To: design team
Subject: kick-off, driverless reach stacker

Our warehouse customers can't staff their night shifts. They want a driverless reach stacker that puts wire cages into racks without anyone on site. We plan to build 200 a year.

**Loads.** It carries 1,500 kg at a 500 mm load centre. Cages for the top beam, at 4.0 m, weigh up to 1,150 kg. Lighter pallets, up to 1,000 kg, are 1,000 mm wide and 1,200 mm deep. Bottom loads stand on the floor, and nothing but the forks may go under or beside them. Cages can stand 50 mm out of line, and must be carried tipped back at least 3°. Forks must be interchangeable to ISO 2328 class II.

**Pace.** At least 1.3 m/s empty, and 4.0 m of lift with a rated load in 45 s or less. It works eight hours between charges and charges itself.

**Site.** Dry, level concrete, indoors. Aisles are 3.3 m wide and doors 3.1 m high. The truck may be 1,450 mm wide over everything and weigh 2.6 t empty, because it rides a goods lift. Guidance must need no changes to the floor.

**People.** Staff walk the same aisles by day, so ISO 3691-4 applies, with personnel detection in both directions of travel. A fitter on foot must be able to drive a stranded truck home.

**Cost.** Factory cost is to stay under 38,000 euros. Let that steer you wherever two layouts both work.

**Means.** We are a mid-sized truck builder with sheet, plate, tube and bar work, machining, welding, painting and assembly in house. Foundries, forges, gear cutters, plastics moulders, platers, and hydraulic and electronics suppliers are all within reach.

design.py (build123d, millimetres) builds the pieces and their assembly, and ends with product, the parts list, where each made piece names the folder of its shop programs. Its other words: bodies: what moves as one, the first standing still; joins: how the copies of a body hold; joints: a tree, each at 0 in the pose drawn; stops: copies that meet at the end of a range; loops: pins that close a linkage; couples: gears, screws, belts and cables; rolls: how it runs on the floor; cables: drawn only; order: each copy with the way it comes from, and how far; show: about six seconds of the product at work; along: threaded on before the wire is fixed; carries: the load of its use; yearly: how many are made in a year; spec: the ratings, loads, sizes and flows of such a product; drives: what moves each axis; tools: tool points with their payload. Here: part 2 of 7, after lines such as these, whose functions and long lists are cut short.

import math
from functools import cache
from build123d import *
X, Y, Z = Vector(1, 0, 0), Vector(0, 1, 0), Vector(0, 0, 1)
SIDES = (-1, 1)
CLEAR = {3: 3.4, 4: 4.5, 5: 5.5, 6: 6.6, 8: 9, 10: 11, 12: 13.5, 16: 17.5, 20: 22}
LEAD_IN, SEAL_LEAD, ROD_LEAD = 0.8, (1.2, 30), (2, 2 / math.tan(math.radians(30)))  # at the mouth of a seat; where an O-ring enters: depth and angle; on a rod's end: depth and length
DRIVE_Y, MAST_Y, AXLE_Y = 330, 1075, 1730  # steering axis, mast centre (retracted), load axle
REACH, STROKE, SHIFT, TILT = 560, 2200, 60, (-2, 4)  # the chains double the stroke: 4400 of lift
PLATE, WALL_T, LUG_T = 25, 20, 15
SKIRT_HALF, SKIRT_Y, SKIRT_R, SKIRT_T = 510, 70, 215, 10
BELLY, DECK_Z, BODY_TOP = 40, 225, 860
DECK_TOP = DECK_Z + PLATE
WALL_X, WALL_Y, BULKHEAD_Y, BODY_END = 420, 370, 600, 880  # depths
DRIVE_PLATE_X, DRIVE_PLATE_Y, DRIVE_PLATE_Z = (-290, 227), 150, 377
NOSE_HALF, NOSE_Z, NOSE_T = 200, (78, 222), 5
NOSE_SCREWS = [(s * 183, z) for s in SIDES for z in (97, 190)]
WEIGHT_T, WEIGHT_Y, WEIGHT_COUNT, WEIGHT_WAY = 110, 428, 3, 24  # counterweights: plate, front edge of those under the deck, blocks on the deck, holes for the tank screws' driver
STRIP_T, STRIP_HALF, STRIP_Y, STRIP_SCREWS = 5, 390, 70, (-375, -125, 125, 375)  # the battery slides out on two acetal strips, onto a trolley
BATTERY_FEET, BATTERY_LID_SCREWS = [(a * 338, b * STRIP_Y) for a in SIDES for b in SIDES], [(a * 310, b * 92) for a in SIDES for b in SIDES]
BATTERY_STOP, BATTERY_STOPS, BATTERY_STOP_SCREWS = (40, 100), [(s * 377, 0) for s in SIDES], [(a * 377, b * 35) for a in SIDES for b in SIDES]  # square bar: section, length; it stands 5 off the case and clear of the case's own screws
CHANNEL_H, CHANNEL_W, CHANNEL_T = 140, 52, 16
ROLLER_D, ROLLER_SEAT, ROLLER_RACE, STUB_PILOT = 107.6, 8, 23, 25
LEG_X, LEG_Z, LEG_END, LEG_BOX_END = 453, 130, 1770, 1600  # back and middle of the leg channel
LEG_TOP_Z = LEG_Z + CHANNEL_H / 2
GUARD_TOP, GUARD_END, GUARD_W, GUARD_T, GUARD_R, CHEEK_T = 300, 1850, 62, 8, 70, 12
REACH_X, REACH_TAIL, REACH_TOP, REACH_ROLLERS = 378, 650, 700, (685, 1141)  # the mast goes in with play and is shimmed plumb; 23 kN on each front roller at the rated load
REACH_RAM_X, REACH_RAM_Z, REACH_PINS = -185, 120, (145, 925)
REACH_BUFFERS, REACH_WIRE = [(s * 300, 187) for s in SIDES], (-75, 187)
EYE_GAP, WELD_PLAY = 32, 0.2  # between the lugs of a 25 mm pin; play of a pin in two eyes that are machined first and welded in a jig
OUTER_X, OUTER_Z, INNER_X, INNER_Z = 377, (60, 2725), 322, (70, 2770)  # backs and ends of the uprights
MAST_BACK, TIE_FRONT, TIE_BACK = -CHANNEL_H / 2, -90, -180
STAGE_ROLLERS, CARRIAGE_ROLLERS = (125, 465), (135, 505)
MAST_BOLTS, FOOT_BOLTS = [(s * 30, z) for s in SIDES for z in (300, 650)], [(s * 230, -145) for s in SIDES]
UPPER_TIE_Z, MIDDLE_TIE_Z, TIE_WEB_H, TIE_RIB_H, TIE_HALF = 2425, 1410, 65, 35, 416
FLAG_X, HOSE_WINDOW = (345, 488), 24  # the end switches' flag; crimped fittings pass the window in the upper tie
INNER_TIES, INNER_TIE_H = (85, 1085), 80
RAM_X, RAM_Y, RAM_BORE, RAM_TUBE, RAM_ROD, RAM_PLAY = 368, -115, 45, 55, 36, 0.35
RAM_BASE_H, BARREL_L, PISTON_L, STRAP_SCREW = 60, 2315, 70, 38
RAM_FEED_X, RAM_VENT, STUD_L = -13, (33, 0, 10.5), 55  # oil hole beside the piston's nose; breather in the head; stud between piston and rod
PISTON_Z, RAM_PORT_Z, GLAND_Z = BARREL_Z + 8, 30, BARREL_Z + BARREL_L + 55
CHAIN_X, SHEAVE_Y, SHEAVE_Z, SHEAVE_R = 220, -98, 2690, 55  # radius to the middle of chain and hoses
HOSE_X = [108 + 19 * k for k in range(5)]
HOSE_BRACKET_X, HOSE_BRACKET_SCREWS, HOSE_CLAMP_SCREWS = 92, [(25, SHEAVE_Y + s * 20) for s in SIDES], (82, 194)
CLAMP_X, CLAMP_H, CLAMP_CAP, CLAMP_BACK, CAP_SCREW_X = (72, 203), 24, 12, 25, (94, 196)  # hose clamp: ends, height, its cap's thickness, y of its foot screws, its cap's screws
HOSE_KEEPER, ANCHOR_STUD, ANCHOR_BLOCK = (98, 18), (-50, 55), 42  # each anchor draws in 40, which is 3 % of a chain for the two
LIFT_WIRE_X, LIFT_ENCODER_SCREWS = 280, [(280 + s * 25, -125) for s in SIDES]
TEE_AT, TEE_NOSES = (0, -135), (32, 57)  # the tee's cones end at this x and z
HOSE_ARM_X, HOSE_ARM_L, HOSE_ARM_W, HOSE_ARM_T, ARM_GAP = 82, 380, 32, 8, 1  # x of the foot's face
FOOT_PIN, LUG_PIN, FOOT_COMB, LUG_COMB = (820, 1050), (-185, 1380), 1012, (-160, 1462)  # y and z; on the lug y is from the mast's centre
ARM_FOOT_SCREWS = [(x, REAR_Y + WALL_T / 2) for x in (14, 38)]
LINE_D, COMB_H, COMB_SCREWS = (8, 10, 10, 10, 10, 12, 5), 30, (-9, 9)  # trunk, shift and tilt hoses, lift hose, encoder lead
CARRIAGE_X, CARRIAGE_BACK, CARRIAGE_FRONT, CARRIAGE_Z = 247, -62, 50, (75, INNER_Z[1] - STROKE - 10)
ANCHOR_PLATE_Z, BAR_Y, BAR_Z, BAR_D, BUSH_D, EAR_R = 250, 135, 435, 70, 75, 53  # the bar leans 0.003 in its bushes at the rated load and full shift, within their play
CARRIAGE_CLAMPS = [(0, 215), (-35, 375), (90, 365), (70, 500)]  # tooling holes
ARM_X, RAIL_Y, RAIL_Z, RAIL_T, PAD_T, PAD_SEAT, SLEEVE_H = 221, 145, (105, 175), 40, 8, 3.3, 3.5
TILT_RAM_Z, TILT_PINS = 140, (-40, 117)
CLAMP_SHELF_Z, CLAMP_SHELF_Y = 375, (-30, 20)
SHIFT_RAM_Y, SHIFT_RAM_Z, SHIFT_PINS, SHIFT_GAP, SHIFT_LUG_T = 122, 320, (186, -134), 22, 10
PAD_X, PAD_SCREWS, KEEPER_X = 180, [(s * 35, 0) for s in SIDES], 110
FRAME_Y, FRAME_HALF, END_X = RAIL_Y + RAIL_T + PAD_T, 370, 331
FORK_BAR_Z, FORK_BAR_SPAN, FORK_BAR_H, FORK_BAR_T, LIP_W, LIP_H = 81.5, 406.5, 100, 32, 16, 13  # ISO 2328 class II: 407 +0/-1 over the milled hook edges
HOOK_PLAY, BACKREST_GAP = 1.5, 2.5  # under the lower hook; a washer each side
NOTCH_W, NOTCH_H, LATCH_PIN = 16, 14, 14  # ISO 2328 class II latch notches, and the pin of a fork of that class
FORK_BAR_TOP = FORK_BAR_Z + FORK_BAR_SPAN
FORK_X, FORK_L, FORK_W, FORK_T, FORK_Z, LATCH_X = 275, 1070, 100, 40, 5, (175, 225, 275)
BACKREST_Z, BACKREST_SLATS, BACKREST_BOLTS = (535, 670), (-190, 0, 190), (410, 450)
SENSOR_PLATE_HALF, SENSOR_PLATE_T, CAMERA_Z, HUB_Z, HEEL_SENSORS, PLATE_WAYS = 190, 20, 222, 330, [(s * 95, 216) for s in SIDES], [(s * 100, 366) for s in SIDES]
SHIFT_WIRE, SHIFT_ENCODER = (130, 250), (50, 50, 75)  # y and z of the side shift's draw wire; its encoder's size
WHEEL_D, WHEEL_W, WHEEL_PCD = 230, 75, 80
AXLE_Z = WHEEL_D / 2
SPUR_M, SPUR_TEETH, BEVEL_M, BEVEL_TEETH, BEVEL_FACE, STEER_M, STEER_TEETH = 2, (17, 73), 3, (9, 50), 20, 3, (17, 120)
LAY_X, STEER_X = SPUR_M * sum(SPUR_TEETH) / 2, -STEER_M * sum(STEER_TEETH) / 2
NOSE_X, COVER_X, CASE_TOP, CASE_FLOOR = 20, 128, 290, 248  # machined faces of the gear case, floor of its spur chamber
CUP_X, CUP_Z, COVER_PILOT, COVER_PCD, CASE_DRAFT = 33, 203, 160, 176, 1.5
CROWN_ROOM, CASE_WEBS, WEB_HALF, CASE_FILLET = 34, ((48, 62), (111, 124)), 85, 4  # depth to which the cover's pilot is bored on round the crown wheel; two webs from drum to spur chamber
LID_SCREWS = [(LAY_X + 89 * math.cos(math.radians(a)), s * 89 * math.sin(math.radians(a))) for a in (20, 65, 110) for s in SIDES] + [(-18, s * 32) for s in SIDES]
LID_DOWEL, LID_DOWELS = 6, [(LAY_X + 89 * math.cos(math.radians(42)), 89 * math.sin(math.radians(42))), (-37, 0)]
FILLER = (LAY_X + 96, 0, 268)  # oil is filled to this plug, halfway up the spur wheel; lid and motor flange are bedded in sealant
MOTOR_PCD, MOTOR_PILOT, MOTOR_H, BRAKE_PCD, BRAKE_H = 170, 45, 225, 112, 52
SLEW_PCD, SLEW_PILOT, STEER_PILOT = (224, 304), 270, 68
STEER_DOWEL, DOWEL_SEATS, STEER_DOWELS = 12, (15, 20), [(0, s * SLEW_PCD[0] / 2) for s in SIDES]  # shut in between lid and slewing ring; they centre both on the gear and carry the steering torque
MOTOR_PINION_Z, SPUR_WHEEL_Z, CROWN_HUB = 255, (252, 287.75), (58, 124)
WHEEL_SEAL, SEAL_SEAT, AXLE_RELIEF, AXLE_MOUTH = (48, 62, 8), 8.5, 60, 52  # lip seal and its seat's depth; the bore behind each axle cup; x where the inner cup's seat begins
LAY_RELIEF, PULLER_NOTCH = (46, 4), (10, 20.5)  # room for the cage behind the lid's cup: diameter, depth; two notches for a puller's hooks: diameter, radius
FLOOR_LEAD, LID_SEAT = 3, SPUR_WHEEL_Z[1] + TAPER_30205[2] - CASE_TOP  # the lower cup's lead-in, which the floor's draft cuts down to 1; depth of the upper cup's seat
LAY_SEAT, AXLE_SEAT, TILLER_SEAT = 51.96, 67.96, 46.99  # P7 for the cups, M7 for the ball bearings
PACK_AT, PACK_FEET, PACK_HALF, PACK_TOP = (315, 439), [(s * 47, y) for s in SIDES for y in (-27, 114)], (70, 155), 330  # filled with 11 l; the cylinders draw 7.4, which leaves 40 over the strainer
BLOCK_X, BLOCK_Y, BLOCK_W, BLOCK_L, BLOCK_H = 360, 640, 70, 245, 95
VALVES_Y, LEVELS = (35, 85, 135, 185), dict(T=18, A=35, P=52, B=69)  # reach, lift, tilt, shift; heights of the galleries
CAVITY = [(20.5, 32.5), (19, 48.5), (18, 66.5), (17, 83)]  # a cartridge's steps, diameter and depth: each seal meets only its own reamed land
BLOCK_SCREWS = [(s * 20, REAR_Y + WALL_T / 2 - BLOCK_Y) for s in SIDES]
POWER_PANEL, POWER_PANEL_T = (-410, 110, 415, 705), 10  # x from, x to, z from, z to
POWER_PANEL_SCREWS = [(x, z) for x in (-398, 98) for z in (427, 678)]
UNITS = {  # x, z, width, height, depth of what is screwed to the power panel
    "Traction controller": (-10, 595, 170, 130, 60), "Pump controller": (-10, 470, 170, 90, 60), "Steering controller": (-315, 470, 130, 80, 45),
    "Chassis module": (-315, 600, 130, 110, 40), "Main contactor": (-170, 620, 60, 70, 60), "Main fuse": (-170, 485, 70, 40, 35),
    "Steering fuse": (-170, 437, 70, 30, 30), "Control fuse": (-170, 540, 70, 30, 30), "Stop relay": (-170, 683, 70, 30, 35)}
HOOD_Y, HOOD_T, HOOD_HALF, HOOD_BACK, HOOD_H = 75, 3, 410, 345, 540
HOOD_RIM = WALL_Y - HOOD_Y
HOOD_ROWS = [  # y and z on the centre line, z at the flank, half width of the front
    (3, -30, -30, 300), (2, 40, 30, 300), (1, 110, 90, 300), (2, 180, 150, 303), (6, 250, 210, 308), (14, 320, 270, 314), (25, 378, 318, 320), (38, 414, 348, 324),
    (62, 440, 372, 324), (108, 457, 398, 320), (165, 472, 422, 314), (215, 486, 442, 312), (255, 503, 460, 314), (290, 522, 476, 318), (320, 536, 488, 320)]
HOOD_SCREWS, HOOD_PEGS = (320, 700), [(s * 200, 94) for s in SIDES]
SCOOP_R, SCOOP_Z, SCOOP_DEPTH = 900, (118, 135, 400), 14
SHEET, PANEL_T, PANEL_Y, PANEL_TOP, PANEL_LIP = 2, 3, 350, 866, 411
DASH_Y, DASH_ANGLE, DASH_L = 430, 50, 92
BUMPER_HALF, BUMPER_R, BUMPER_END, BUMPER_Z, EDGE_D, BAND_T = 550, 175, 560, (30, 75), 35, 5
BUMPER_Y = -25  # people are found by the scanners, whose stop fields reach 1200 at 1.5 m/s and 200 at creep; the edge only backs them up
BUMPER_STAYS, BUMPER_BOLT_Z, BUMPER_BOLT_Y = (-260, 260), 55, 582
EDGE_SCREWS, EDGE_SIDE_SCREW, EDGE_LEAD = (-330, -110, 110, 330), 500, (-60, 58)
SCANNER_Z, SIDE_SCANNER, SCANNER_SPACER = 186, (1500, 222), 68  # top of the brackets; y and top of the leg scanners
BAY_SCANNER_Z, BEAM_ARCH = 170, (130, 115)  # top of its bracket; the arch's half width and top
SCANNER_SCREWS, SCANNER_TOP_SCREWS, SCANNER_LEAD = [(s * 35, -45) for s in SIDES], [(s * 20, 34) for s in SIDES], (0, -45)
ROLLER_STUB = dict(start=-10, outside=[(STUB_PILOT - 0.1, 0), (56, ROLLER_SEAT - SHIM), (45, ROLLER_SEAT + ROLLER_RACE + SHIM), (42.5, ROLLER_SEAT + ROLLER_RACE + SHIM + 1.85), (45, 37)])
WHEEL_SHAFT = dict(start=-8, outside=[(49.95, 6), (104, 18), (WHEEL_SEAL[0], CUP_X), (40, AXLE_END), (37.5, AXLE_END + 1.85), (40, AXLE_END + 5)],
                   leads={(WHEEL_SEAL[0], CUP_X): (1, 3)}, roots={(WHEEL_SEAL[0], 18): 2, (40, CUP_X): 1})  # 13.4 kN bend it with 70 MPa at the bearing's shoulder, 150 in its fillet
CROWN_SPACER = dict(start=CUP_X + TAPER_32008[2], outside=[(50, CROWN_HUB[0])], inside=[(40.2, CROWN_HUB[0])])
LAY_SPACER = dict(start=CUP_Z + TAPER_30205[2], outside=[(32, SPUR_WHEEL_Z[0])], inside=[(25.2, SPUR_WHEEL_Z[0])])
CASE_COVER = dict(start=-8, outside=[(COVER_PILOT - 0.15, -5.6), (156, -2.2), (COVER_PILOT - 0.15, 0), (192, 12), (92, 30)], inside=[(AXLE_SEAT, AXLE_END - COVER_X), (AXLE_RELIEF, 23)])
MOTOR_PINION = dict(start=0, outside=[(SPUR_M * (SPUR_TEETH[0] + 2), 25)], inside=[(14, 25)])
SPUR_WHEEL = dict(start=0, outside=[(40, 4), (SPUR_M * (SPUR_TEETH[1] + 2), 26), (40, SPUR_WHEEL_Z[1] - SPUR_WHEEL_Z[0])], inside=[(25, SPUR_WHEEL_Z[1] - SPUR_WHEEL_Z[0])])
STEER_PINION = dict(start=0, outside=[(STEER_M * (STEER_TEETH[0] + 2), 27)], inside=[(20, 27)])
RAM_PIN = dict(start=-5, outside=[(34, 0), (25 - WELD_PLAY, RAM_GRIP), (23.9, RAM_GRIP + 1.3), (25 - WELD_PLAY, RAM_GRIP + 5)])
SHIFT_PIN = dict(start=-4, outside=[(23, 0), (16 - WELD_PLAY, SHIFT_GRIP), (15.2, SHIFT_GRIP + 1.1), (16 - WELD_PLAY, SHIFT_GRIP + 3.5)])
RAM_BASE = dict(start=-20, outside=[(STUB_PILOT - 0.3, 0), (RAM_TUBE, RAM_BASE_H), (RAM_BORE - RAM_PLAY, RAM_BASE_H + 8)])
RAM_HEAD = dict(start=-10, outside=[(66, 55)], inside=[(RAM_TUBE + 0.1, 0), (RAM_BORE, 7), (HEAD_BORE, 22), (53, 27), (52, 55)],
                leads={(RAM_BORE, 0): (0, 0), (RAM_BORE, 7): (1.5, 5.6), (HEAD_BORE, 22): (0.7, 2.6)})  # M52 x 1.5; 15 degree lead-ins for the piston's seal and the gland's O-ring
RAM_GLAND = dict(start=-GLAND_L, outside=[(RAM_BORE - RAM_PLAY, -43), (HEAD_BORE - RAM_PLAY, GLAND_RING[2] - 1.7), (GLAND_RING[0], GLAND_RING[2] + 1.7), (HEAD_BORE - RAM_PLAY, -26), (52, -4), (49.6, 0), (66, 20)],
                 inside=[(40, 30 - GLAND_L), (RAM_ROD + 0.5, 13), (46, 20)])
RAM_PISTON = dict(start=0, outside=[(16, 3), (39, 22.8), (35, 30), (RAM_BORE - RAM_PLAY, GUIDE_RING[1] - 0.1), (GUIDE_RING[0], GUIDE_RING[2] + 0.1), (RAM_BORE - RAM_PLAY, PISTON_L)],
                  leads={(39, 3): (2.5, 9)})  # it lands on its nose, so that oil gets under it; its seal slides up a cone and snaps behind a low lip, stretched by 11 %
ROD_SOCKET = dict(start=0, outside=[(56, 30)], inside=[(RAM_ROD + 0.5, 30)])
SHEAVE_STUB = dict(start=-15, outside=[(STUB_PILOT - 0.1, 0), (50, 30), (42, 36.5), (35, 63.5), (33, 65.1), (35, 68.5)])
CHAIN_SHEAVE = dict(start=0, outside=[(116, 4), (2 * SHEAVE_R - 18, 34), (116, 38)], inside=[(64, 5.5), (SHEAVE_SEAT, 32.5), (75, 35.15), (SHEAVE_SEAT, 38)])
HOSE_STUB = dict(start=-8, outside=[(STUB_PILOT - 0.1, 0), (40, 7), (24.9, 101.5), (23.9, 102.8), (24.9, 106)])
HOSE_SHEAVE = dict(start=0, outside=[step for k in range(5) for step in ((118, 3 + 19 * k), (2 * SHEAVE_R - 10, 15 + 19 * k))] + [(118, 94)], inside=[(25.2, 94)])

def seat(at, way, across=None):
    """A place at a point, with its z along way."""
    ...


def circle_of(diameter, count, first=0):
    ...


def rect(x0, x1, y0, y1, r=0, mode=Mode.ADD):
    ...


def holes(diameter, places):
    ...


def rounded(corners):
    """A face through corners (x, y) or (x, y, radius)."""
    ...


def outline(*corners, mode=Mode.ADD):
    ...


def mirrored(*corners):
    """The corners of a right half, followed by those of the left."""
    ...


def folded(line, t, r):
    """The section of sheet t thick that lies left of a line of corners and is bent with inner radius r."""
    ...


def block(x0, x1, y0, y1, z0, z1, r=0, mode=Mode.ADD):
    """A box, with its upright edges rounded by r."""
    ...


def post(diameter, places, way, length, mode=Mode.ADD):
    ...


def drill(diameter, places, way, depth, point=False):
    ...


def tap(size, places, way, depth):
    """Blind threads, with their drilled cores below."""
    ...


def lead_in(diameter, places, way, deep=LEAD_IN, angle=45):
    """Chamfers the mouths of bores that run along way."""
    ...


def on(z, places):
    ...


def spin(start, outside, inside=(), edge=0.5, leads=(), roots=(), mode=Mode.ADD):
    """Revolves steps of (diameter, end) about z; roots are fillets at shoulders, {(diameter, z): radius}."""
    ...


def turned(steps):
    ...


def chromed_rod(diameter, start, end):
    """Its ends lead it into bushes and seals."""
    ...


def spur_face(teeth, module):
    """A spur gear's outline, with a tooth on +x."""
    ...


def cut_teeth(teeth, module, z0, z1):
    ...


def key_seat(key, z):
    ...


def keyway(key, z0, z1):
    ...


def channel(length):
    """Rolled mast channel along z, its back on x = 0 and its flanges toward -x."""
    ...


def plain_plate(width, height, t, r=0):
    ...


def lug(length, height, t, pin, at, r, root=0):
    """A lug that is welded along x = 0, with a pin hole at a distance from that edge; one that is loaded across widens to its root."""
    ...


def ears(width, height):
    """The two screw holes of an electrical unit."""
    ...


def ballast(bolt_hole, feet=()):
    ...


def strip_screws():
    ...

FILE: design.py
def make_battery_floor():
    with BuildPart() as plate:
        add(ballast(16, BATTERY_FEET))
        tap(5, on(PLATE, strip_screws()), -Z, 10)
        tap(8, on(PLATE, BATTERY_STOP_SCREWS), -Z, 16)
    return plate.part


def make_battery_strip():
    with BuildPart() as strip:
        with BuildSketch():
            rect(-STRIP_HALF, STRIP_HALF, -18, 18, 5)
            holes(CLEAR[10], [(x, 0) for x, y in BATTERY_FEET if y > 0])
        extrude(amount=STRIP_T)
        with Locations(*[(x, 0, STRIP_T) for x in STRIP_SCREWS]):
            CounterSinkHole(CLEAR[5] / 2, 6, STRIP_T, 90)
    return strip.part


def make_battery_stop():
    """Keeps the unscrewed case from being pulled out; it comes off once the trolley is docked."""
    section, length = BATTERY_STOP
    with BuildPart() as stop:
        block(-section / 2, section / 2, -length / 2, length / 2, 0, section)
        drill(CLEAR[8], [(0, y, 0) for x, y in BATTERY_STOP_SCREWS if x > 0], Z, section)
    return stop.part


def weight_corner(side):
    """Where a counterweight lies against cross member and skirt, clear of the bumper's bolt."""
    flank = SKIRT_HALF - SKIRT_T
    return [(side * (flank - 40), BULKHEAD_Y), (side * (flank - 40), BUMPER_BOLT_Y - 25, 15), (side * flank, BUMPER_BOLT_Y - 25), (side * flank, WEIGHT_Y)]


def make_right_weight():
    """Under the deck; its arm reaches forward between the swing of the drive unit and that of the castor."""
    with BuildPart() as weight:
        with BuildSketch():
            outline(*weight_corner(1), (243, WEIGHT_Y, 15), (243, 90, 10), (160, 90, 10), (160, 195, 60), (203, 265, 100), (203, 400, 100), (85, 520, 40), (85, BULKHEAD_Y))
            holes(WEIGHT_WAY, [(PACK_AT[0] + x, PACK_AT[1] + y) for x, y in PACK_FEET if y > 0])
        extrude(amount=WEIGHT_T)
    return weight.part


def make_left_weight():
    """Under the deck, beside the reach cylinder."""
    with BuildPart() as weight:
        with BuildSketch():
            outline(*weight_corner(-1), (REACH_RAM_X - 80, WEIGHT_Y, 15), (REACH_RAM_X - 80, BULKHEAD_Y))
        extrude(amount=WEIGHT_T)
    return weight.part


def make_deck_weight():
    """Fills the corner between the drive plate and the hood."""
    with BuildPart() as weight:
        with BuildSketch():
            outline((DRIVE_PLATE_X[0], 130, 10), (DRIVE_PLATE_X[0], 400, 10), (-392, 400, 10), (-376, 280, 200), (-336, 180, 100))
        extrude(amount=WEIGHT_T)
    return weight.part


# Bumper, nose and scanner brackets
def bumper_line(inset, end):
    half = BUMPER_HALF - inset
    return [(-half, end), (-half, BUMPER_Y + inset), (half, BUMPER_Y + inset), (half, end)]


def edge_screws():
    inset, z = EDGE_D + BAND_T, EDGE_LEAD[1]
    return [seat((x, BUMPER_Y + inset, z), Y) for x in EDGE_SCREWS] + [seat((s * (BUMPER_HALF - inset), EDGE_SIDE_SCREW, z), X * -s) for s in SIDES]


def make_bumper_band():
    with BuildPart() as band:
        with BuildSketch(Plane.XY.offset(BUMPER_Z[0])):
            folded(bumper_line(EDGE_D, BULKHEAD_Y), BAND_T, BUMPER_R - EDGE_D - BAND_T)
        extrude(amount=BUMPER_Z[1] - BUMPER_Z[0])
        with Locations(*edge_screws()):
            CounterSinkHole(CLEAR[5] / 2, 5.7, BAND_T, 90)
        drill(12, [(EDGE_LEAD[0], BUMPER_Y + EDGE_D, EDGE_LEAD[1])], Y, BAND_T)
        for s in SIDES:
            drill(CLEAR[10], [(s * SKIRT_HALF, BUMPER_BOLT_Y, BUMPER_BOLT_Z)], X * s, BAND_T)
    return band.part


def make_bumper_plate():
    """Closes the gap between the band and the skirt, and reaches into the castor cut-outs."""
    inset, end = EDGE_D + BAND_T, SKIRT_Y + SKIRT_R - 30
    with BuildPart() as plate:
        with BuildSketch():
            outline(*mirrored((BUMPER_HALF - inset, BUMPER_Y + inset, BUMPER_R - inset), (BUMPER_HALF - inset, end), (SKIRT_HALF - 18, end), (SKIRT_HALF - 18, 215), (385, 100), (385, SKIRT_Y - 1)))
        extrude(amount=BAND_T)
    return plate.part


def make_bumper_stay():
    with BuildPart() as stay:
        block(-15, 15, -15, 15, 0, SKIRT_Y - BUMPER_Y - EDGE_D - BAND_T)
        tap(10, [(0, 0, 0)], Z, 24)
    return stay.part


def make_nose_plate():
    with BuildPart() as plate:
        with BuildSketch():
            rect(-NOSE_HALF, NOSE_HALF, *NOSE_Z, 4)
            holes(CLEAR[8], NOSE_SCREWS)
            holes(5, [(x, SCANNER_Z + z) for x, z in SCANNER_SCREWS])
            holes(16, [(0, SCANNER_Z + SCANNER_LEAD[1])])
        extrude(amount=NOSE_T)
    return plate.part


def make_scanner_bracket():
    """Its back lies on z = 0 and hangs down from y = 0; the scanner hangs under its roof."""
    with BuildPart() as bracket:
        with BuildSketch(Plane.YZ.offset(-43)):
            folded([(-76, 0), (0, 0), (0, 66)], PANEL_T, PANEL_T)
        extrude(amount=86)
        drill(CLEAR[5], on(0, SCANNER_SCREWS), Z, PANEL_T)
        drill(16, on(0, [SCANNER_LEAD]), Z, PANEL_T)
        drill(CLEAR[4], [(x, 0, z) for x, z in SCANNER_TOP_SCREWS], -Y, PANEL_T)
    return bracket.part


def make_scanner_spacer():
    with BuildPart() as spacer:
        block(-45, 45, -80, 0, 0, SCANNER_SPACER)
        drill(7, on(0, SCANNER_SCREWS), Z, SCANNER_SPACER)
        drill(22, on(0, [SCANNER_LEAD]), Z, SCANNER_SPACER)
    return spacer.part


# Drive unit
def egg(small, large):
    """The outline round the motor pinion and the spur wheel."""
    lean = math.asin((large - small) / LAY_X)
    a, b = Vector(-small * math.sin(lean), small * math.cos(lean)), Vector(LAY_X - large * math.sin(lean), large * math.cos(lean))
    flip = lambda p: Vector(p.X, -p.Y)
    return Face(Wire([Edge.make_line(flip(a), flip(b)), Edge.make_three_point_arc(flip(b), (LAY_X + large, 0), b), Edge.make_line(b, a), Edge.make_three_point_arc(a, (-small, 0), flip(a))]))


def about_axle(*corners):
    """A solid revolved about the wheel's axle from corners (x, radius)."""
    return Solid.revolve(rounded(corners), 360, Axis.X).moved(Pos(0, 0, AXLE_Z) * Rot(90, 0, 0) * Rot(180, 0, 0))


def gabled(low, high, half, draft_low=True, draft_high=True):
    """A section in (y, height) whose ends slope away from the parting y = 0; at y = half they stand at low and high."""
    rise = lambda y: (half - abs(y)) * math.tan(math.radians(CASE_DRAFT))
    return [(y, low - rise(y) * draft_low) for y in (-150, 0, 150)[::2 - draft_low]] + [(y, high + rise(y) * draft_high) for y in (150, 0, -150)[::2 - draft_high]]


def roofed(face, section):
    return Solid.extrude(face, Z * 400) & Solid.extrude(Plane.YZ.offset(-200) * rounded(section), X * 500)


def drum(near, far, section):
    """A cone about the axle from radius near to radius far, between the ends of a section."""
    return about_axle((0, 0), (0, near), (COVER_X + 10, far), (COVER_X + 10, 0)) & Solid.extrude(rounded([(x, y) for y, x in section]), Z * 300)


def case_web(near, far):
    """A wall beside the neck, which leads the wheel's load and the brake's torque into the walls of the spur chamber."""
    rise = WEB_HALF * math.tan(math.radians(CASE_DRAFT))
    section = rounded([(near, -WEB_HALF), (near - rise, 0), (near, WEB_HALF), (far, WEB_HALF), (far + rise, 0), (far, -WEB_HALF)])
    return Solid.extrude(section.moved(Pos(0, 0, AXLE_Z)), Z * (CASE_FLOOR - AXLE_Z))


def case_body(stock=0):
    """The outside of the gear case as cast, with stock on the three faces that are machined."""
    with BuildPart() as body:
        add(drum(96, 96, gabled(47, COVER_X + stock, 96, draft_high=bool(stock))))
        add(drum(45, 55, gabled(NOSE_X - stock, 60, 46, draft_low=bool(stock))))
        post(68, [(LAY_X, 0, AXLE_Z)], Z, CASE_FLOOR - AXLE_Z)
        add([case_web(*faces) for faces in CASE_WEBS])
        add(roofed(egg(47, 99), gabled(CASE_FLOOR - 10, CASE_TOP + stock, 99, draft_high=bool(stock))))
        (near, left), (right, far) = CASE_WEBS
        under_chamber = lambda p: near - 3 < p.X < far + 3 and CASE_FLOOR - 14 < p.Z < CASE_FLOOR - 10.1
        between_webs = lambda p: left + 0.2 < p.X < right - 0.2 and AXLE_Z + 60 < p.Z < CASE_FLOOR - 14
        fillet([edge for edge in body.edges() if under_chamber(edge @ 0.5) or between_webs(edge @ 0.5)], CASE_FILLET)
    return body.part


def case_core(reach=0):
    """The oil chambers and the cored passages, which run on by reach into their prints."""
    with BuildPart() as core:
        add(about_axle((NOSE_X - reach, 0), (NOSE_X - reach, 28), (AXLE_MOUTH, 28), (AXLE_MOUTH, 42), (58, 44), (60, 77, 5), (COVER_X + reach, 77), (COVER_X + reach, 0)))
        post(44, [(LAY_X, 0, AXLE_Z)], Z, CASE_FLOOR - AXLE_Z + 10)
        add(roofed(egg(27, 79), gabled(CASE_FLOOR, CASE_TOP + reach + 3, 79)))
    return core.part


def make_gear_case():
    with BuildPart() as case:
        add(case_body())
        add(case_core(5), mode=Mode.SUBTRACT)
        drill(WHEEL_SEAL[1], [(NOSE_X, 0, AXLE_Z)], X, SEAL_SEAT)
        drill(AXLE_RELIEF, [(NOSE_X, 0, AXLE_Z)], X, CUP_X - NOSE_X)
        drill(AXLE_SEAT, [(CUP_X, 0, AXLE_Z)], X, 22)
        drill(COVER_PILOT, [(COVER_X, 0, AXLE_Z)], -X, CROWN_ROOM)
        drill(LAY_SEAT, [(LAY_X, 0, CUP_Z)], Z, CASE_FLOOR + 5 - CUP_Z)
        lead_in(WHEEL_SEAL[1], [(NOSE_X, 0, AXLE_Z)], X, LEAD_IN, SEAL_LEAD[1])
        lead_in(COVER_PILOT, [(COVER_X, 0, AXLE_Z)], -X, *SEAL_LEAD)
        lead_in(AXLE_SEAT, [(AXLE_MOUTH, 0, AXLE_Z)], -X)
        lead_in(LAY_SEAT, [(LAY_X, 0, CASE_FLOOR)], -Z, FLOOR_LEAD)
        drill(22, [FILLER], X, 4)
        drill(14, [FILLER], -X, 19)
        tap(10, on(CASE_TOP, LID_SCREWS), -Z, 20)
        drill(LID_DOWEL, on(CASE_TOP, LID_DOWELS), -Z, 14, point=True)
        tap(8, [(COVER_X, a, AXLE_Z + b) for a, b in circle_of(COVER_PCD, 8, 22.5)], -X, 16)
    return case.part


def puller_notches():
    return [(LAY_X, s * PULLER_NOTCH[1], LID_SEAT) for s in SIDES]


def make_case_lid():
    with BuildPart() as lid:
        extrude(egg(128, 99), PLATE, dir=Z)
        drill(MOTOR_PILOT, [(0, 0, 0)], Z, PLATE)
        drill(LAY_SEAT, [(LAY_X, 0, 0)], Z, LID_SEAT)
        drill(LAY_RELIEF[0], [(LAY_X, 0, LID_SEAT)], Z, LAY_RELIEF[1])
        drill(PULLER_NOTCH[0], puller_notches(), Z, LAY_RELIEF[1])
        lead_in(MOTOR_PILOT, [(0, 0, PLATE)], -Z)
        lead_in(LAY_SEAT, [(LAY_X, 0, 0)], Z)
        drill(CLEAR[10], on(0, LID_SCREWS), Z, PLATE)
        drill(17.5, on(PLATE, LID_SCREWS), -Z, 11)
        drill(LID_DOWEL, on(0, LID_DOWELS), Z, PLATE)
        drill(STEER_DOWEL, on(PLATE, STEER_DOWELS), -Z, DOWEL_SEATS[0], point=True)
        drill(8, on(0, circle_of(MOTOR_PCD, 4, 45)), Z, PLATE)
        drill(10, on(0, circle_of(SLEW_PCD[0], 8, 22.5)), Z, PLATE)
    return lid.part


def make_case_cover():
    with BuildPart() as cover:
        spin(**CASE_COVER)
        drill(CLEAR[8], on(12, circle_of(COVER_PCD, 8, 22.5)), -Z, 12)
        drill(14, [(0, 60, 12)], -Z, 20)  # drain plug
    return cover.part


def make_wheel_shaft():
    with BuildPart() as shaft:
        spin(**WHEEL_SHAFT)
        drill(12, on(6, circle_of(WHEEL_PCD, 5)), Z, 12)
        key_seat("crown", sum(CROWN_HUB) / 2)
    return shaft.part


def make_crown_spacer():
    return turned(CROWN_SPACER)


def make_lay_spacer():
    return turned(LAY_SPACER)


def gear(steps, teeth, module, key):
    with BuildPart() as wheel:
        spin(**steps)
        cut_teeth(teeth, module, -1, steps["outside"][-1][1] + 1)
        keyway(key, 0, steps["outside"][-1][1])
    return wheel.part


def make_motor_pinion():
    return gear(MOTOR_PINION, SPUR_TEETH[0], SPUR_M, "motor")


def make_spur_wheel():
    return gear(SPUR_WHEEL, SPUR_TEETH[1], SPUR_M, "lay")


def make_steering_pinion():
    return gear(STEER_PINION, STEER_TEETH[0], STEER_M, "steer")


def steering_blank():
    with BuildPart() as ring:
        with BuildSketch():
            Circle(STEER_M * (STEER_TEETH[1] + 2) / 2)
            holes(196, [(0, 0)])
            holes(CLEAR[10], circle_of(SLEW_PCD[0], 8, 22.5))
            holes(STEER_DOWEL, STEER_DOWELS)
        extrude(amount=PLATE)
    return ring.part


def make_steering_gear():
    with BuildPart() as ring:
        extrude(spur_face(STEER_TEETH[1], STEER_M), PLATE, dir=Z)
        drill(196, [(0, 0, 0)], Z, PLATE)
        drill(CLEAR[10], on(0, circle_of(SLEW_PCD[0], 8, 22.5)), Z, PLATE)
        drill(STEER_DOWEL, on(0, STEER_DOWELS), Z, PLATE)
    return ring.part


# Reach frame
def make_reach_side():
    back, front, nose = MAST_Y + MAST_BACK + 1, MAST_Y + CHANNEL_H / 2 + 5, REACH_ROLLERS[1] + 38
    with BuildPart() as plate:
        with BuildSketch():
            outline((REACH_TAIL, 70, 20), (nose, 70, 20), (nose, 175, 30), (front, 225, 40), (front, REACH_TOP, 30), (back, REACH_TOP, 30), (back, LEG_TOP_Z), (REACH_TAIL, LEG_TOP_Z))
            holes(STUB_PILOT, [(y, LEG_Z) for y in REACH_ROLLERS])
            holes(CLEAR[16], [(MAST_Y + y, z) for y, z in MAST_BOLTS])
        extrude(amount=WALL_T)
    return plate.part


def make_reach_base():
    with BuildPart() as plate:
        with BuildSketch():
            rect(-REACH_X, REACH_X, REACH_TAIL - MAST_Y, TIE_FRONT)
            holes(20, FOOT_BOLTS)
        extrude(amount=PLATE)
        tap(6, [(REACH_WIRE[0], REACH_TAIL - MAST_Y, REACH_WIRE[1] - LEG_TOP_Z + PLATE)], Y, 14)
    return plate.part


def make_reach_beam():
    low, (half, arch) = 70, BEAM_ARCH
    with BuildPart() as plate:
        with BuildSketch():
            outline(*mirrored((half, arch, 8), (half, low), (REACH_X, low), (REACH_X, LEG_TOP_Z - PLATE)))
        extrude(amount=WALL_T)
    return plate.part


def make_reach_lug():
    at = MAST_Y + TIE_FRONT - WALL_T - REACH_PINS[1]
    return lug(at + 28, 80, LUG_T, 25, at, 28)


def make_mast_shim():
    with BuildPart() as shim:
        with BuildSketch():
            rect(-55, 55, -25, 25, 5)
            holes(CLEAR[16], sorted({(y, 0) for y, _ in MAST_BOLTS}))
        extrude(amount=REACH_X - OUTER_X)
    return shim.part


def make_roller_stub():
    return turned(ROLLER_STUB)


def make_ram_pin():
    return turned(RAM_PIN)


# Outer mast
def make_outer_upright():
    with BuildPart() as upright:
        channel(OUTER_Z[1] - OUTER_Z[0])
        drill(16, [(0, y, z - OUTER_Z[0]) for y, z in MAST_BOLTS], -X, CHANNEL_T)
    return upright.part


def make_mast_foot():
    edge, inner = REACH_X + WALL_T, OUTER_X - CHANNEL_W
    with BuildPart() as plate:
        with BuildSketch():
            outline(*mirrored((edge, TIE_BACK + 5, 20), (edge, MAST_BACK), (inner, MAST_BACK), (inner, TIE_FRONT, 2)))
            holes(CLEAR[20], FOOT_BOLTS)
            holes(STUB_PILOT, [(s * RAM_X, RAM_Y) for s in SIDES])
            holes(8, [(TEE_AT[0], TEE_AT[1] - 22)])
        extrude(amount=PLATE)
    return plate.part


def strap_face():
    return RAM_Y - RAM_TUBE / 2 - 0.2


def mast_tie(upper):
    inner, r, face = OUTER_X - CHANNEL_W, RAM_TUBE / 2 + 0.3, strap_face()
    with BuildPart() as plate:
        with BuildSketch():
            outline(*mirrored((310, TIE_BACK if upper else face, 15 * upper), *([(310, face, 5)] if upper else []), (RAM_X - r, face), (RAM_X - r, RAM_Y + r, r), (RAM_X + r, RAM_Y + r, r), (RAM_X + r, face),
                              (TIE_HALF, face), (TIE_HALF, MAST_BACK, 10), (inner, MAST_BACK), (inner, TIE_FRONT, 12)))
            if upper:
                holes(16.5, [(s * CHAIN_X, SHEAVE_Y - SHEAVE_R) for s in SIDES])
                holes(12, [(LIFT_WIRE_X, SHEAVE_Y - SHEAVE_R)])
                rect(HOSE_X[0] - 12, HOSE_X[-1] + 12, SHEAVE_Y - SHEAVE_R - HOSE_WINDOW / 2, SHEAVE_Y - SHEAVE_R + HOSE_WINDOW / 2, 10, Mode.SUBTRACT)
                holes(6, [(x, SHEAVE_Y - SHEAVE_R + CLAMP_BACK) for x in HOSE_CLAMP_SCREWS])
                holes(CLEAR[6], LIFT_ENCODER_SCREWS)
        extrude(amount=PLATE)
        tap(8, [(s * RAM_X + k * STRAP_SCREW, face, PLATE / 2) for s in SIDES for k in SIDES], Y, 16)
    return plate.part


def make_upper_tie():
    return mast_tie(True)


def make_middle_tie():
    return mast_tie(False)


def make_tie_gusset():
    """Leads a chain's pull from the upper tie into the upright."""
    with BuildPart() as plate:
        with BuildSketch():
            outline((MAST_BACK, 0), (strap_face() + 3, 0), (strap_face() + 3, -15), (MAST_BACK - 15, -150), (MAST_BACK, -150))
        extrude(amount=SKIRT_T)
    return plate.part


def make_tie_web():
    return plain_plate(2 * (OUTER_X - CHANNEL_W), TIE_WEB_H, LUG_T)


def make_tie_rib():
    """Stands on the upper tie and carries the chains' pull between the notches for the cylinders."""
    return plain_plate(2 * (RAM_X - 30), TIE_RIB_H, LUG_T)


def make_switch_flag():
    return plain_plate(FLAG_X[1] - FLAG_X[0], 20, LUG_T)


def make_ram_strap():
    with BuildPart() as strap:
        with BuildSketch():
            rect(-STRAP_SCREW - 12, STRAP_SCREW + 12, -13, 13, 4)
            holes(CLEAR[8], [(k * STRAP_SCREW, 0) for k in SIDES])
        extrude(amount=GUARD_T)
    return strap.part


# Lift cylinders
def make_ram_barrel():
    with BuildPart() as barrel:
        spin(0, [(RAM_TUBE, BARREL_L)], [(RAM_BORE, BARREL_L)], edge=0)  # honed tube
    return barrel.part


def make_ram_base():
    with BuildPart() as base:
        spin(**RAM_BASE)
        block(RAM_TUBE / 2 - 2.5, RAM_TUBE, -20, 20, RAM_PORT_Z - 12, RAM_PORT_Z + 12, mode=Mode.SUBTRACT)  # seat of the fitting
        drill(14, [(RAM_TUBE / 2 - 2.5, 0, RAM_PORT_Z)], -X, 13)
        drill(12.5, [(RAM_TUBE / 2 - 2.5, 0, RAM_PORT_Z)], -X, 41, point=True)
        drill(8, [(RAM_FEED_X, 0, RAM_BASE_H + 8)], -Z, RAM_BASE_H + 8 - RAM_PORT_Z)
    return base.part


def make_ram_head():
    with BuildPart() as head:
        spin(**RAM_HEAD)
        drill(5, [RAM_VENT], -X, 12)  # vents the room above the piston
    return head.part


def make_ram_gland():
    with BuildPart() as gland:
        spin(**RAM_GLAND)
        drill(5, on(20, circle_of(56, 2)), -Z, 8, point=True)  # for a pin spanner
    return gland.part


def make_ram_piston():
    with BuildPart() as piston:
        spin(**RAM_PISTON)
        tap(16, [(0, 0, PISTON_L)], -Z, 32)  # blind, so that no oil passes the seal
    return piston.part


def make_ram_rod():
    length = INNER_Z[1] - PISTON_Z - PISTON_L
    with BuildPart() as rod:
        chromed_rod(RAM_ROD, 0, length)
        tap(16, [(0, 0, 0)], Z, 32)
        tap(16, [(0, 0, length)], -Z, 32)
    return rod.part


# Inner mast
def make_inner_upright():
    with BuildPart() as upright:
        channel(INNER_Z[1] - INNER_Z[0])
        drill(STUB_PILOT, [(0, 0, z - INNER_Z[0]) for z in STAGE_ROLLERS], -X, CHANNEL_T)
    return upright.part


def make_inner_tie():
    return plain_plate(2 * INNER_X - 20, INNER_TIE_H, LUG_T)


def make_top_bar():
    inner = CARRIAGE_X - 5
    with BuildPart() as plate:
        with BuildSketch():
            outline(*mirrored((TIE_HALF - 6, TIE_BACK + 10, 25), (TIE_HALF - 6, CHANNEL_H / 2 + 8, 25), (inner, CHANNEL_H / 2 + 8, 10), (inner, MAST_BACK + 10, 15)))
            holes(CLEAR[16], [(s * RAM_X, RAM_Y) for s in SIDES])
            holes(10, HOSE_BRACKET_SCREWS)
            holes(6, [(LIFT_WIRE_X, SHEAVE_Y - SHEAVE_R)])
        extrude(amount=PLATE)
    return plate.part


def make_rod_socket():
    return turned(ROD_SOCKET)


def make_chain_keeper():
    """Hangs 2 above the chain, so that a slack one can't leave its sheave."""
    return plain_plate(40, 60, LUG_T, 4)


def make_hose_keeper():
    """Hangs 3 above the hose sheave's flanges; the lines are laid in their grooves before the sheave's bracket is bolted up."""
    return plain_plate(*HOSE_KEEPER, LUG_T)


def make_sheave_lug():
    return lug(MAST_BACK - SHEAVE_Y + 36, 76, PLATE, STUB_PILOT, MAST_BACK - SHEAVE_Y, 30)


def make_sheave_stub():
    return turned(SHEAVE_STUB)


def make_chain_sheave():
    return turned(CHAIN_SHEAVE)


def make_hose_bracket():
    """Its origin lies on the sheave's axis, at the face that carries the stub."""
    top = INNER_Z[1] - SHEAVE_Z
    with BuildPart() as bracket:
        with BuildSketch(Plane.XZ.offset(-36)):
            folded([(0, -36), (0, top), (-HOSE_BRACKET_X, top)], GUARD_T, 12)
        extrude(amount=72)
        drill(STUB_PILOT, [(0, 0, 0)], -X, GUARD_T)
        drill(CLEAR[10], [(x - HOSE_BRACKET_X, y - SHEAVE_Y, top) for x, y in HOSE_BRACKET_SCREWS], -Z, GUARD_T)
    return bracket.part


def make_hose_stub():
    return turned(HOSE_STUB)


def make_hose_sheave():
    return turned(HOSE_SHEAVE)


# Hose arm
def hose_elbow():
    """y and z of the pin between the two links."""
    foot, lug_pin = Vector(*FOOT_PIN), Vector(MAST_Y + LUG_PIN[0], LUG_PIN[1])
    elbow = (foot + lug_pin) / 2 + Z.cross(lug_pin - foot).normalized() * math.sqrt(HOSE_ARM_L**2 - (lug_pin - foot).length ** 2 / 4)
    return elbow.X, elbow.Y


def make_arm_foot():
    """Its origin lies on the top cover, under the pin."""
    base, (y, z) = BODY_TOP + SHEET, FOOT_PIN
    with BuildPart() as foot:
        with BuildSketch(Plane.XZ.offset(y - BODY_END)):
            folded([(-82, 0), (0, 0), (0, z - base + 20)], HOSE_ARM_T, 12)
        extrude(amount=BODY_END - y + 20)
        drill(CLEAR[8], [(a - HOSE_ARM_X, b - y, 0) for a, b in ARM_FOOT_SCREWS], Z, HOSE_ARM_T)
        drill(8, [(0, 0, z - base)], -X, HOSE_ARM_T)
        drill(CLEAR[5], [(0, 0, FOOT_COMB - base + k) for k in COMB_SCREWS], -X, HOSE_ARM_T)
    return foot.part


def make_hose_arm():
    with BuildPart() as arm:
        with BuildSketch():
            with Locations((HOSE_ARM_L / 2, 0)):
                SlotCenterToCenter(HOSE_ARM_L, HOSE_ARM_W)
            holes(12, [(0, 0)])
            holes(8, [(HOSE_ARM_L, 0)])
            holes(CLEAR[5], [(HOSE_ARM_L / 2 + k, 0) for k in COMB_SCREWS])
        extrude(amount=HOSE_ARM_T)
    return arm.part

def make_hose_lug():
    web, low, top, (y, z) = TIE_FRONT - 10 - LUG_T, MIDDLE_TIE_Z - TIE_WEB_H, LUG_COMB[1] + 22, LUG_PIN
    with BuildPart() as plate:
        with BuildSketch():
            outline((web, low), (web, MIDDLE_TIE_Z), (strap_face(), MIDDLE_TIE_Z), (strap_face(), top, 8), (LUG_COMB[0] - 18, top, 8), (y - 20, z + 10, 30), (y - 20, low, 20))
            holes(12, [LUG_PIN])
            holes(CLEAR[5], [(LUG_COMB[0], LUG_COMB[1] + k) for k in COMB_SCREWS])
        extrude(amount=HOSE_ARM_T)
    return plate.part


# Carriage, tilt frame and fork frame
def bar_lead_ins(diameter, t):
    for z, way in ((0, Z), (t, -Z)):
        lead_in(diameter, [(BAR_Y, BAR_Z, z)], way)


def make_carriage_side():
    low, top = CARRIAGE_Z
    with BuildPart() as plate:
        with BuildSketch():
            outline((CARRIAGE_BACK, low), (CARRIAGE_FRONT, low), (CARRIAGE_FRONT, 310, 40), (BAR_Y + EAR_R, BAR_Z - 50, 30), (BAR_Y + EAR_R, BAR_Z + 45, 30), (CARRIAGE_FRONT, top, 20), (CARRIAGE_BACK, top, 10))
            holes(STUB_PILOT, [(0, z) for z in CARRIAGE_ROLLERS])
            holes(CLEAR[6], CARRIAGE_CLAMPS)
            holes(BUSH_D, [(BAR_Y, BAR_Z)])
        extrude(amount=WALL_T)
        bar_lead_ins(BUSH_D, WALL_T)
    return plate.part


def make_carriage_sill():
    return plain_plate(2 * CARRIAGE_X, CARRIAGE_FRONT - CARRIAGE_BACK, WALL_T)


def make_carriage_beam():
    return plain_plate(2 * CARRIAGE_X, 140, WALL_T)


def make_anchor_plate():
    with BuildPart() as plate:
        with BuildSketch():
            rect(-CARRIAGE_X, CARRIAGE_X, CARRIAGE_BACK, CARRIAGE_FRONT)
            holes(16.5, [(s * CHAIN_X, SHEAVE_Y + SHEAVE_R) for s in SIDES])
            rect(HOSE_X[3] - 9, HOSE_X[4] + 9, CARRIAGE_BACK - 10, SHEAVE_Y + SHEAVE_R + 9, 8, Mode.SUBTRACT)  # open, so that the tilt hoses go in made up
        extrude(amount=PLATE)
    return plate.part


def make_clamp_shelf():
    """Carries the clamp that anchors the hoses and the trunk on the carriage."""
    with BuildPart() as plate:
        with BuildSketch():
            outline((CLAMP_X[0] - 6, CLAMP_SHELF_Y[0], 5), (CARRIAGE_X, CLAMP_SHELF_Y[0]), (CARRIAGE_X, CLAMP_SHELF_Y[1]), (CLAMP_X[0] - 6, CLAMP_SHELF_Y[1], 20))
            holes(6, [(x, SHEAVE_Y + SHEAVE_R + CLAMP_BACK) for x in HOSE_CLAMP_SCREWS])
        extrude(amount=LUG_T)
    return plate.part


def make_carriage_lug():
    with BuildPart() as plate:
        with BuildSketch():
            rect(CARRIAGE_BACK, TILT_PINS[0] + 23, CARRIAGE_Z[0] + WALL_T, ANCHOR_PLATE_Z)
            holes(25, [(TILT_PINS[0], TILT_RAM_Z)])
        extrude(amount=LUG_T)
    return plate.part


def make_tilt_bar():
    half = END_X + WALL_T + SHIFT + 5
    with BuildPart() as bar:
        chromed_rod(BAR_D, -half, half)
        tap(10, [(BAR_D / 2, 0, s * (ARM_X + PLATE / 2)) for s in SIDES], -X, 22)
    return bar.part


def make_tilt_arm():
    back, front, top = BAR_Y - EAR_R, BAR_Y + EAR_R - 2, BAR_Z + EAR_R
    with BuildPart() as plate:
        with BuildSketch():
            outline((100, RAIL_Z[0], 10), (RAIL_Y, RAIL_Z[0]), (RAIL_Y, 350, 40), (front, 390, 40), (front, top, 35), (back, top, 35), (back, 280, 100))
            holes(BAR_D + WELD_PLAY, [(BAR_Y, BAR_Z)])
            holes(6, [SHIFT_WIRE])
        extrude(amount=PLATE)
        bar_lead_ins(BAR_D + WELD_PLAY, PLATE)
        drill(CLEAR[10], [(BAR_Y, top, PLATE / 2)], -Y, EAR_R - BAR_D / 2 + 2)
    return plate.part


def make_tilt_rail():
    with BuildPart() as rail:
        block(-ARM_X - PLATE - 10, ARM_X + PLATE + 10, *RAIL_Z, 0, RAIL_T)
        tap(6, [(s * PAD_X + x, sum(RAIL_Z) / 2, 0) for s in SIDES for x, _ in PAD_SCREWS], Z, 12)
    return rail.part


def make_tilt_lug():
    return lug(RAIL_Y - TILT_PINS[1] + 23, 56, LUG_T, 25, RAIL_Y - TILT_PINS[1], 23)


def make_barrel_lug():
    return lug(ARM_X - SHIFT_PINS[0] + 17, 44, SHIFT_LUG_T, 16, ARM_X - SHIFT_PINS[0], 17)


def make_rod_lug():
    return lug(FRAME_Y - SHIFT_RAM_Y + 17, 34, SHIFT_LUG_T, 16, FRAME_Y - SHIFT_RAM_Y, 16, root=70)


def make_shift_pin():
    return turned(SHIFT_PIN)


def make_slide_pad():
    with BuildPart() as pad:
        with BuildSketch():
            rect(-55, 55, -28, 28, 5)
        extrude(amount=PAD_T)
        with Locations(*on(PAD_T, PAD_SCREWS)):
            CounterBoreHole(4.5, 6, PAD_T - PAD_SEAT)  # the screw clamps a steel sleeve, not the acetal
    return pad.part


def fork_bar_section():
    """From the back face and the plain edge; the hooks bear on its 20 degree flank."""
    back = FORK_BAR_T - LIP_W
    return [(0, 0), (FORK_BAR_T, 0), (FORK_BAR_T, FORK_BAR_H), (back, FORK_BAR_H), (0, FORK_BAR_H - back / math.tan(math.radians(20)))]


def fork_bar(upper):
    with BuildPart() as bar:
        with BuildSketch(Plane.YZ.offset(-FRAME_HALF)):
            outline(*fork_bar_section())
        extrude(amount=2 * FRAME_HALF)
        if upper:
            for s in SIDES:
                for x in LATCH_X:  # open across the lip, so that the latch pin takes none of the hook's pull
                    block(s * x - NOTCH_W / 2, s * x + NOTCH_W / 2, 0, FORK_BAR_T, FORK_BAR_H - NOTCH_H, FORK_BAR_H, mode=Mode.SUBTRACT)
                tap(12, [(s * FRAME_HALF, FORK_BAR_T / 2, z - FORK_BAR_TOP + FORK_BAR_H) for z in BACKREST_BOLTS], X * -s, 24)
    return bar.part


def make_upper_fork_bar():
    return fork_bar(True)


def make_lower_fork_bar():
    return fork_bar(False)


def make_frame_end():
    """Its lower half is narrow, so that it shifts past the ends of the tracks with the forks on the floor."""
    low, top = FORK_BAR_Z + LIP_H + 10, BAR_Z + EAR_R
    with BuildPart() as plate:
        with BuildSketch():
            outline((FRAME_Y - 30, low, 10), (FRAME_Y, low), (FRAME_Y, top), (BAR_Y - EAR_R, top, 45), (BAR_Y - EAR_R, BAR_Z - 55, 50), (FRAME_Y - 30, 250, 80))
            holes(BUSH_D, [(BAR_Y, BAR_Z)])
        extrude(amount=WALL_T)
        bar_lead_ins(BUSH_D, WALL_T)
    return plate.part


def sensor_plate_screws():
    return [(x, CAMERA_Z + z) for x, z in ears(110, 56)] + [(x, HUB_Z + z) for x, z in ears(120, 50)]


def make_sensor_plate():
    with BuildPart() as plate:
        with BuildSketch():
            rect(-SENSOR_PLATE_HALF, SENSOR_PLATE_HALF, FORK_BAR_Z + FORK_BAR_H, FORK_BAR_TOP - FORK_BAR_H)
            holes(5, [(-x, z) for x, z in sensor_plate_screws()])
            holes(5, [(x, SHIFT_WIRE[1] + z) for x, z in ears(*SHIFT_ENCODER[:2])])
            holes(12, HEEL_SENSORS)  # M12 x 1
            holes(24, PLATE_WAYS)
        extrude(amount=SENSOR_PLATE_T)
    return plate.part


def make_rail_keeper():
    top, back = RAIL_Z[1] + 1, RAIL_Y - 0.5
    with BuildPart() as hook:
        with BuildSketch():
            outline((FRAME_Y, top), (FRAME_Y, top + 30), (back - 18, top + 30, 12), (back - 18, top - 25, 4), (back, top - 25), (back, top))
        extrude(amount=WALL_T)
    return hook.part


def make_backrest_hoop():
    half, low = FRAME_HALF + BACKREST_GAP + SKIRT_T, BACKREST_BOLTS[0] - 22
    with BuildPart() as hoop:
        with BuildSketch(Plane.XZ.offset(-25)):
            folded([(half, low), (half, BACKREST_Z[1]), (-half, BACKREST_Z[1]), (-half, low)], SKIRT_T, 35)
        extrude(amount=50)
        drill(CLEAR[12], [(-half, 0, z) for z in BACKREST_BOLTS], X, 2 * half)
    return hoop.part


def make_backrest_bar():
    return plain_plate(2 * (FRAME_HALF + BACKREST_GAP), 50, SKIRT_T)


def make_backrest_slat():
    return plain_plate(50, BACKREST_Z[1] - BACKREST_Z[0] - 2 * SKIRT_T, SKIRT_T)


# Valve block and power panel
def block_ports():
    """The service ports on the left face: two each for reach, tilt and shift, and last the lift valve's one."""
    return [(-BLOCK_W / 2, VALVES_Y[k], LEVELS[port]) for k, ports in ((0, "AB"), (2, "AB"), (3, "AB"), (1, "A")) for port in ports]


def sensor_port():
    """On the lift line, between its valve and the cylinders."""
    return BLOCK_W / 2, VALVES_Y[1], LEVELS["A"]


def make_valve_block():
    with BuildPart() as manifold:
        block(-BLOCK_W / 2, BLOCK_W / 2, 0, BLOCK_L, 0, BLOCK_H)
        drill(22, [(0, y, BLOCK_H) for y in VALVES_Y], -Z, 15)
        for diameter, depth in CAVITY:
            drill(diameter, [(0, y, BLOCK_H) for y in VALVES_Y], -Z, depth, point=True)
        drill(14, [sensor_port()], -X, 13)
        drill(12.5, [sensor_port()], -X, BLOCK_W / 2)
        for port in "TP":
            for y, way in ((0, Y), (BLOCK_L, -Y)):  # the far ends are plugged
                drill(14, [(0, y, LEVELS[port])], way, 15)
                drill(12.5, [(0, y, LEVELS[port])], way, 19, point=True)
            drill(10, [(0, 0, LEVELS[port])], Y, BLOCK_L)
        drill(14, block_ports(), X, 13)
        drill(12.5, block_ports(), X, BLOCK_W / 2)
        drill(CLEAR[8], on(0, BLOCK_SCREWS), Z, BLOCK_H)
    return manifold.part


def unit_screws(name):
    x, z, width, height, _ = UNITS[name]
    return [(x + a, z + b) for a, b in ears(width, height)]


def make_power_panel():
    with BuildPart() as plate:
        with BuildSketch():
            rect(*POWER_PANEL, 6)
            holes(CLEAR[6], POWER_PANEL_SCREWS)
            holes(5, [at for name in UNITS for at in unit_screws(name)])
        extrude(amount=POWER_PANEL_T)
    return plate.part


# Hood, covers and console
@cache
def hood_body(wall):
    """The hood's outside, or with wall the room inside it, lofted through sections that fall toward the flanks."""
    rows = []
    for y, z, flank, front in HOOD_ROWS:
        corner = HOOD_HALF - front
        half = [(0, 0), (0.45 * front, 0.004), (0.8 * front, 0.02), (front, 0.085), (front + 0.44 * corner, 0.27), (front + 0.8 * corner, 0.57), (HOOD_HALF + 2, 1)]
        rows.append([Vector(s * x, y + back * (HOOD_BACK - y), z + back * (flank - z)) for s, run in ((-1, half[:0:-1]), (1, half)) for x, back in run])
    wires = []
    for i, row in enumerate(rows):
        points, level = [], (row[0] - row[6]).cross(row[-1] - row[6]).normalized()
        for j, p in enumerate(row):
            inward = (rows[min(i + 1, len(rows) - 1)][j] - rows[max(i - 1, 0)][j]).cross(row[min(j + 1, len(row) - 1)] - row[max(j - 1, 0)]).normalized()
            points.append(p + (inward - level * inward.dot(level) * (i in (0, len(rows) - 1))) * wall)
        wires.append(Wire([Edge.make_spline(points, parameters=list(range(len(points)))), Edge.make_line(points[-1], points[0])]))
    return Solid.make_loft(wires)


def hood_scoop(wall):
    """The shallow grip recess in the hood's front, which fades out upward."""
    lip, deepest, top = SCOOP_Z
    axis = SCOOP_DEPTH - SCOOP_R
    side = rounded([(axis, lip - 1.4 * wall), (-3, lip - 1.4 * wall), (SCOOP_DEPTH + wall, deepest - 0.4 * wall), (wall - 3, top), (axis, top)])
    return Solid.revolve(Plane.YZ * side, 60, Axis((0, axis, 0), Z)).rotate(Axis((0, axis, 0), Z), -30)


def hood_room():
    return hood_body(HOOD_T) - hood_scoop(HOOD_T)


def hood_screws():
    return [(s * (WALL_X + WALL_T / 2), HOOD_RIM, z - DECK_TOP) for s in SIDES for z in HOOD_SCREWS]


def make_hood():
    half = WALL_X + WALL_T - 1
    with BuildPart() as hood:
        add(hood_body(0))
        block(-half, half, HOOD_RIM - HOOD_T, HOOD_RIM, 0, HOOD_H)  # the flange, behind the side panels' lips
        add(hood_scoop(0), mode=Mode.SUBTRACT)
        add(hood_room(), mode=Mode.SUBTRACT)
        block(-half, half, -50, HOOD_RIM, 1, HOOD_H, mode=Mode.INTERSECT)  # trimmed clear of the deck
        drill(CLEAR[6], hood_screws(), -Y, HOOD_T)
    return hood.part


def dash(x):
    """A place on the sloping dash, with z out of it."""
    down = Vector(0, -math.cos(math.radians(DASH_ANGLE)), -math.sin(math.radians(DASH_ANGLE)))
    return seat(Vector(x, DASH_Y, BODY_TOP + SHEET) + down * (DASH_L / 2), X.cross(-down), X)
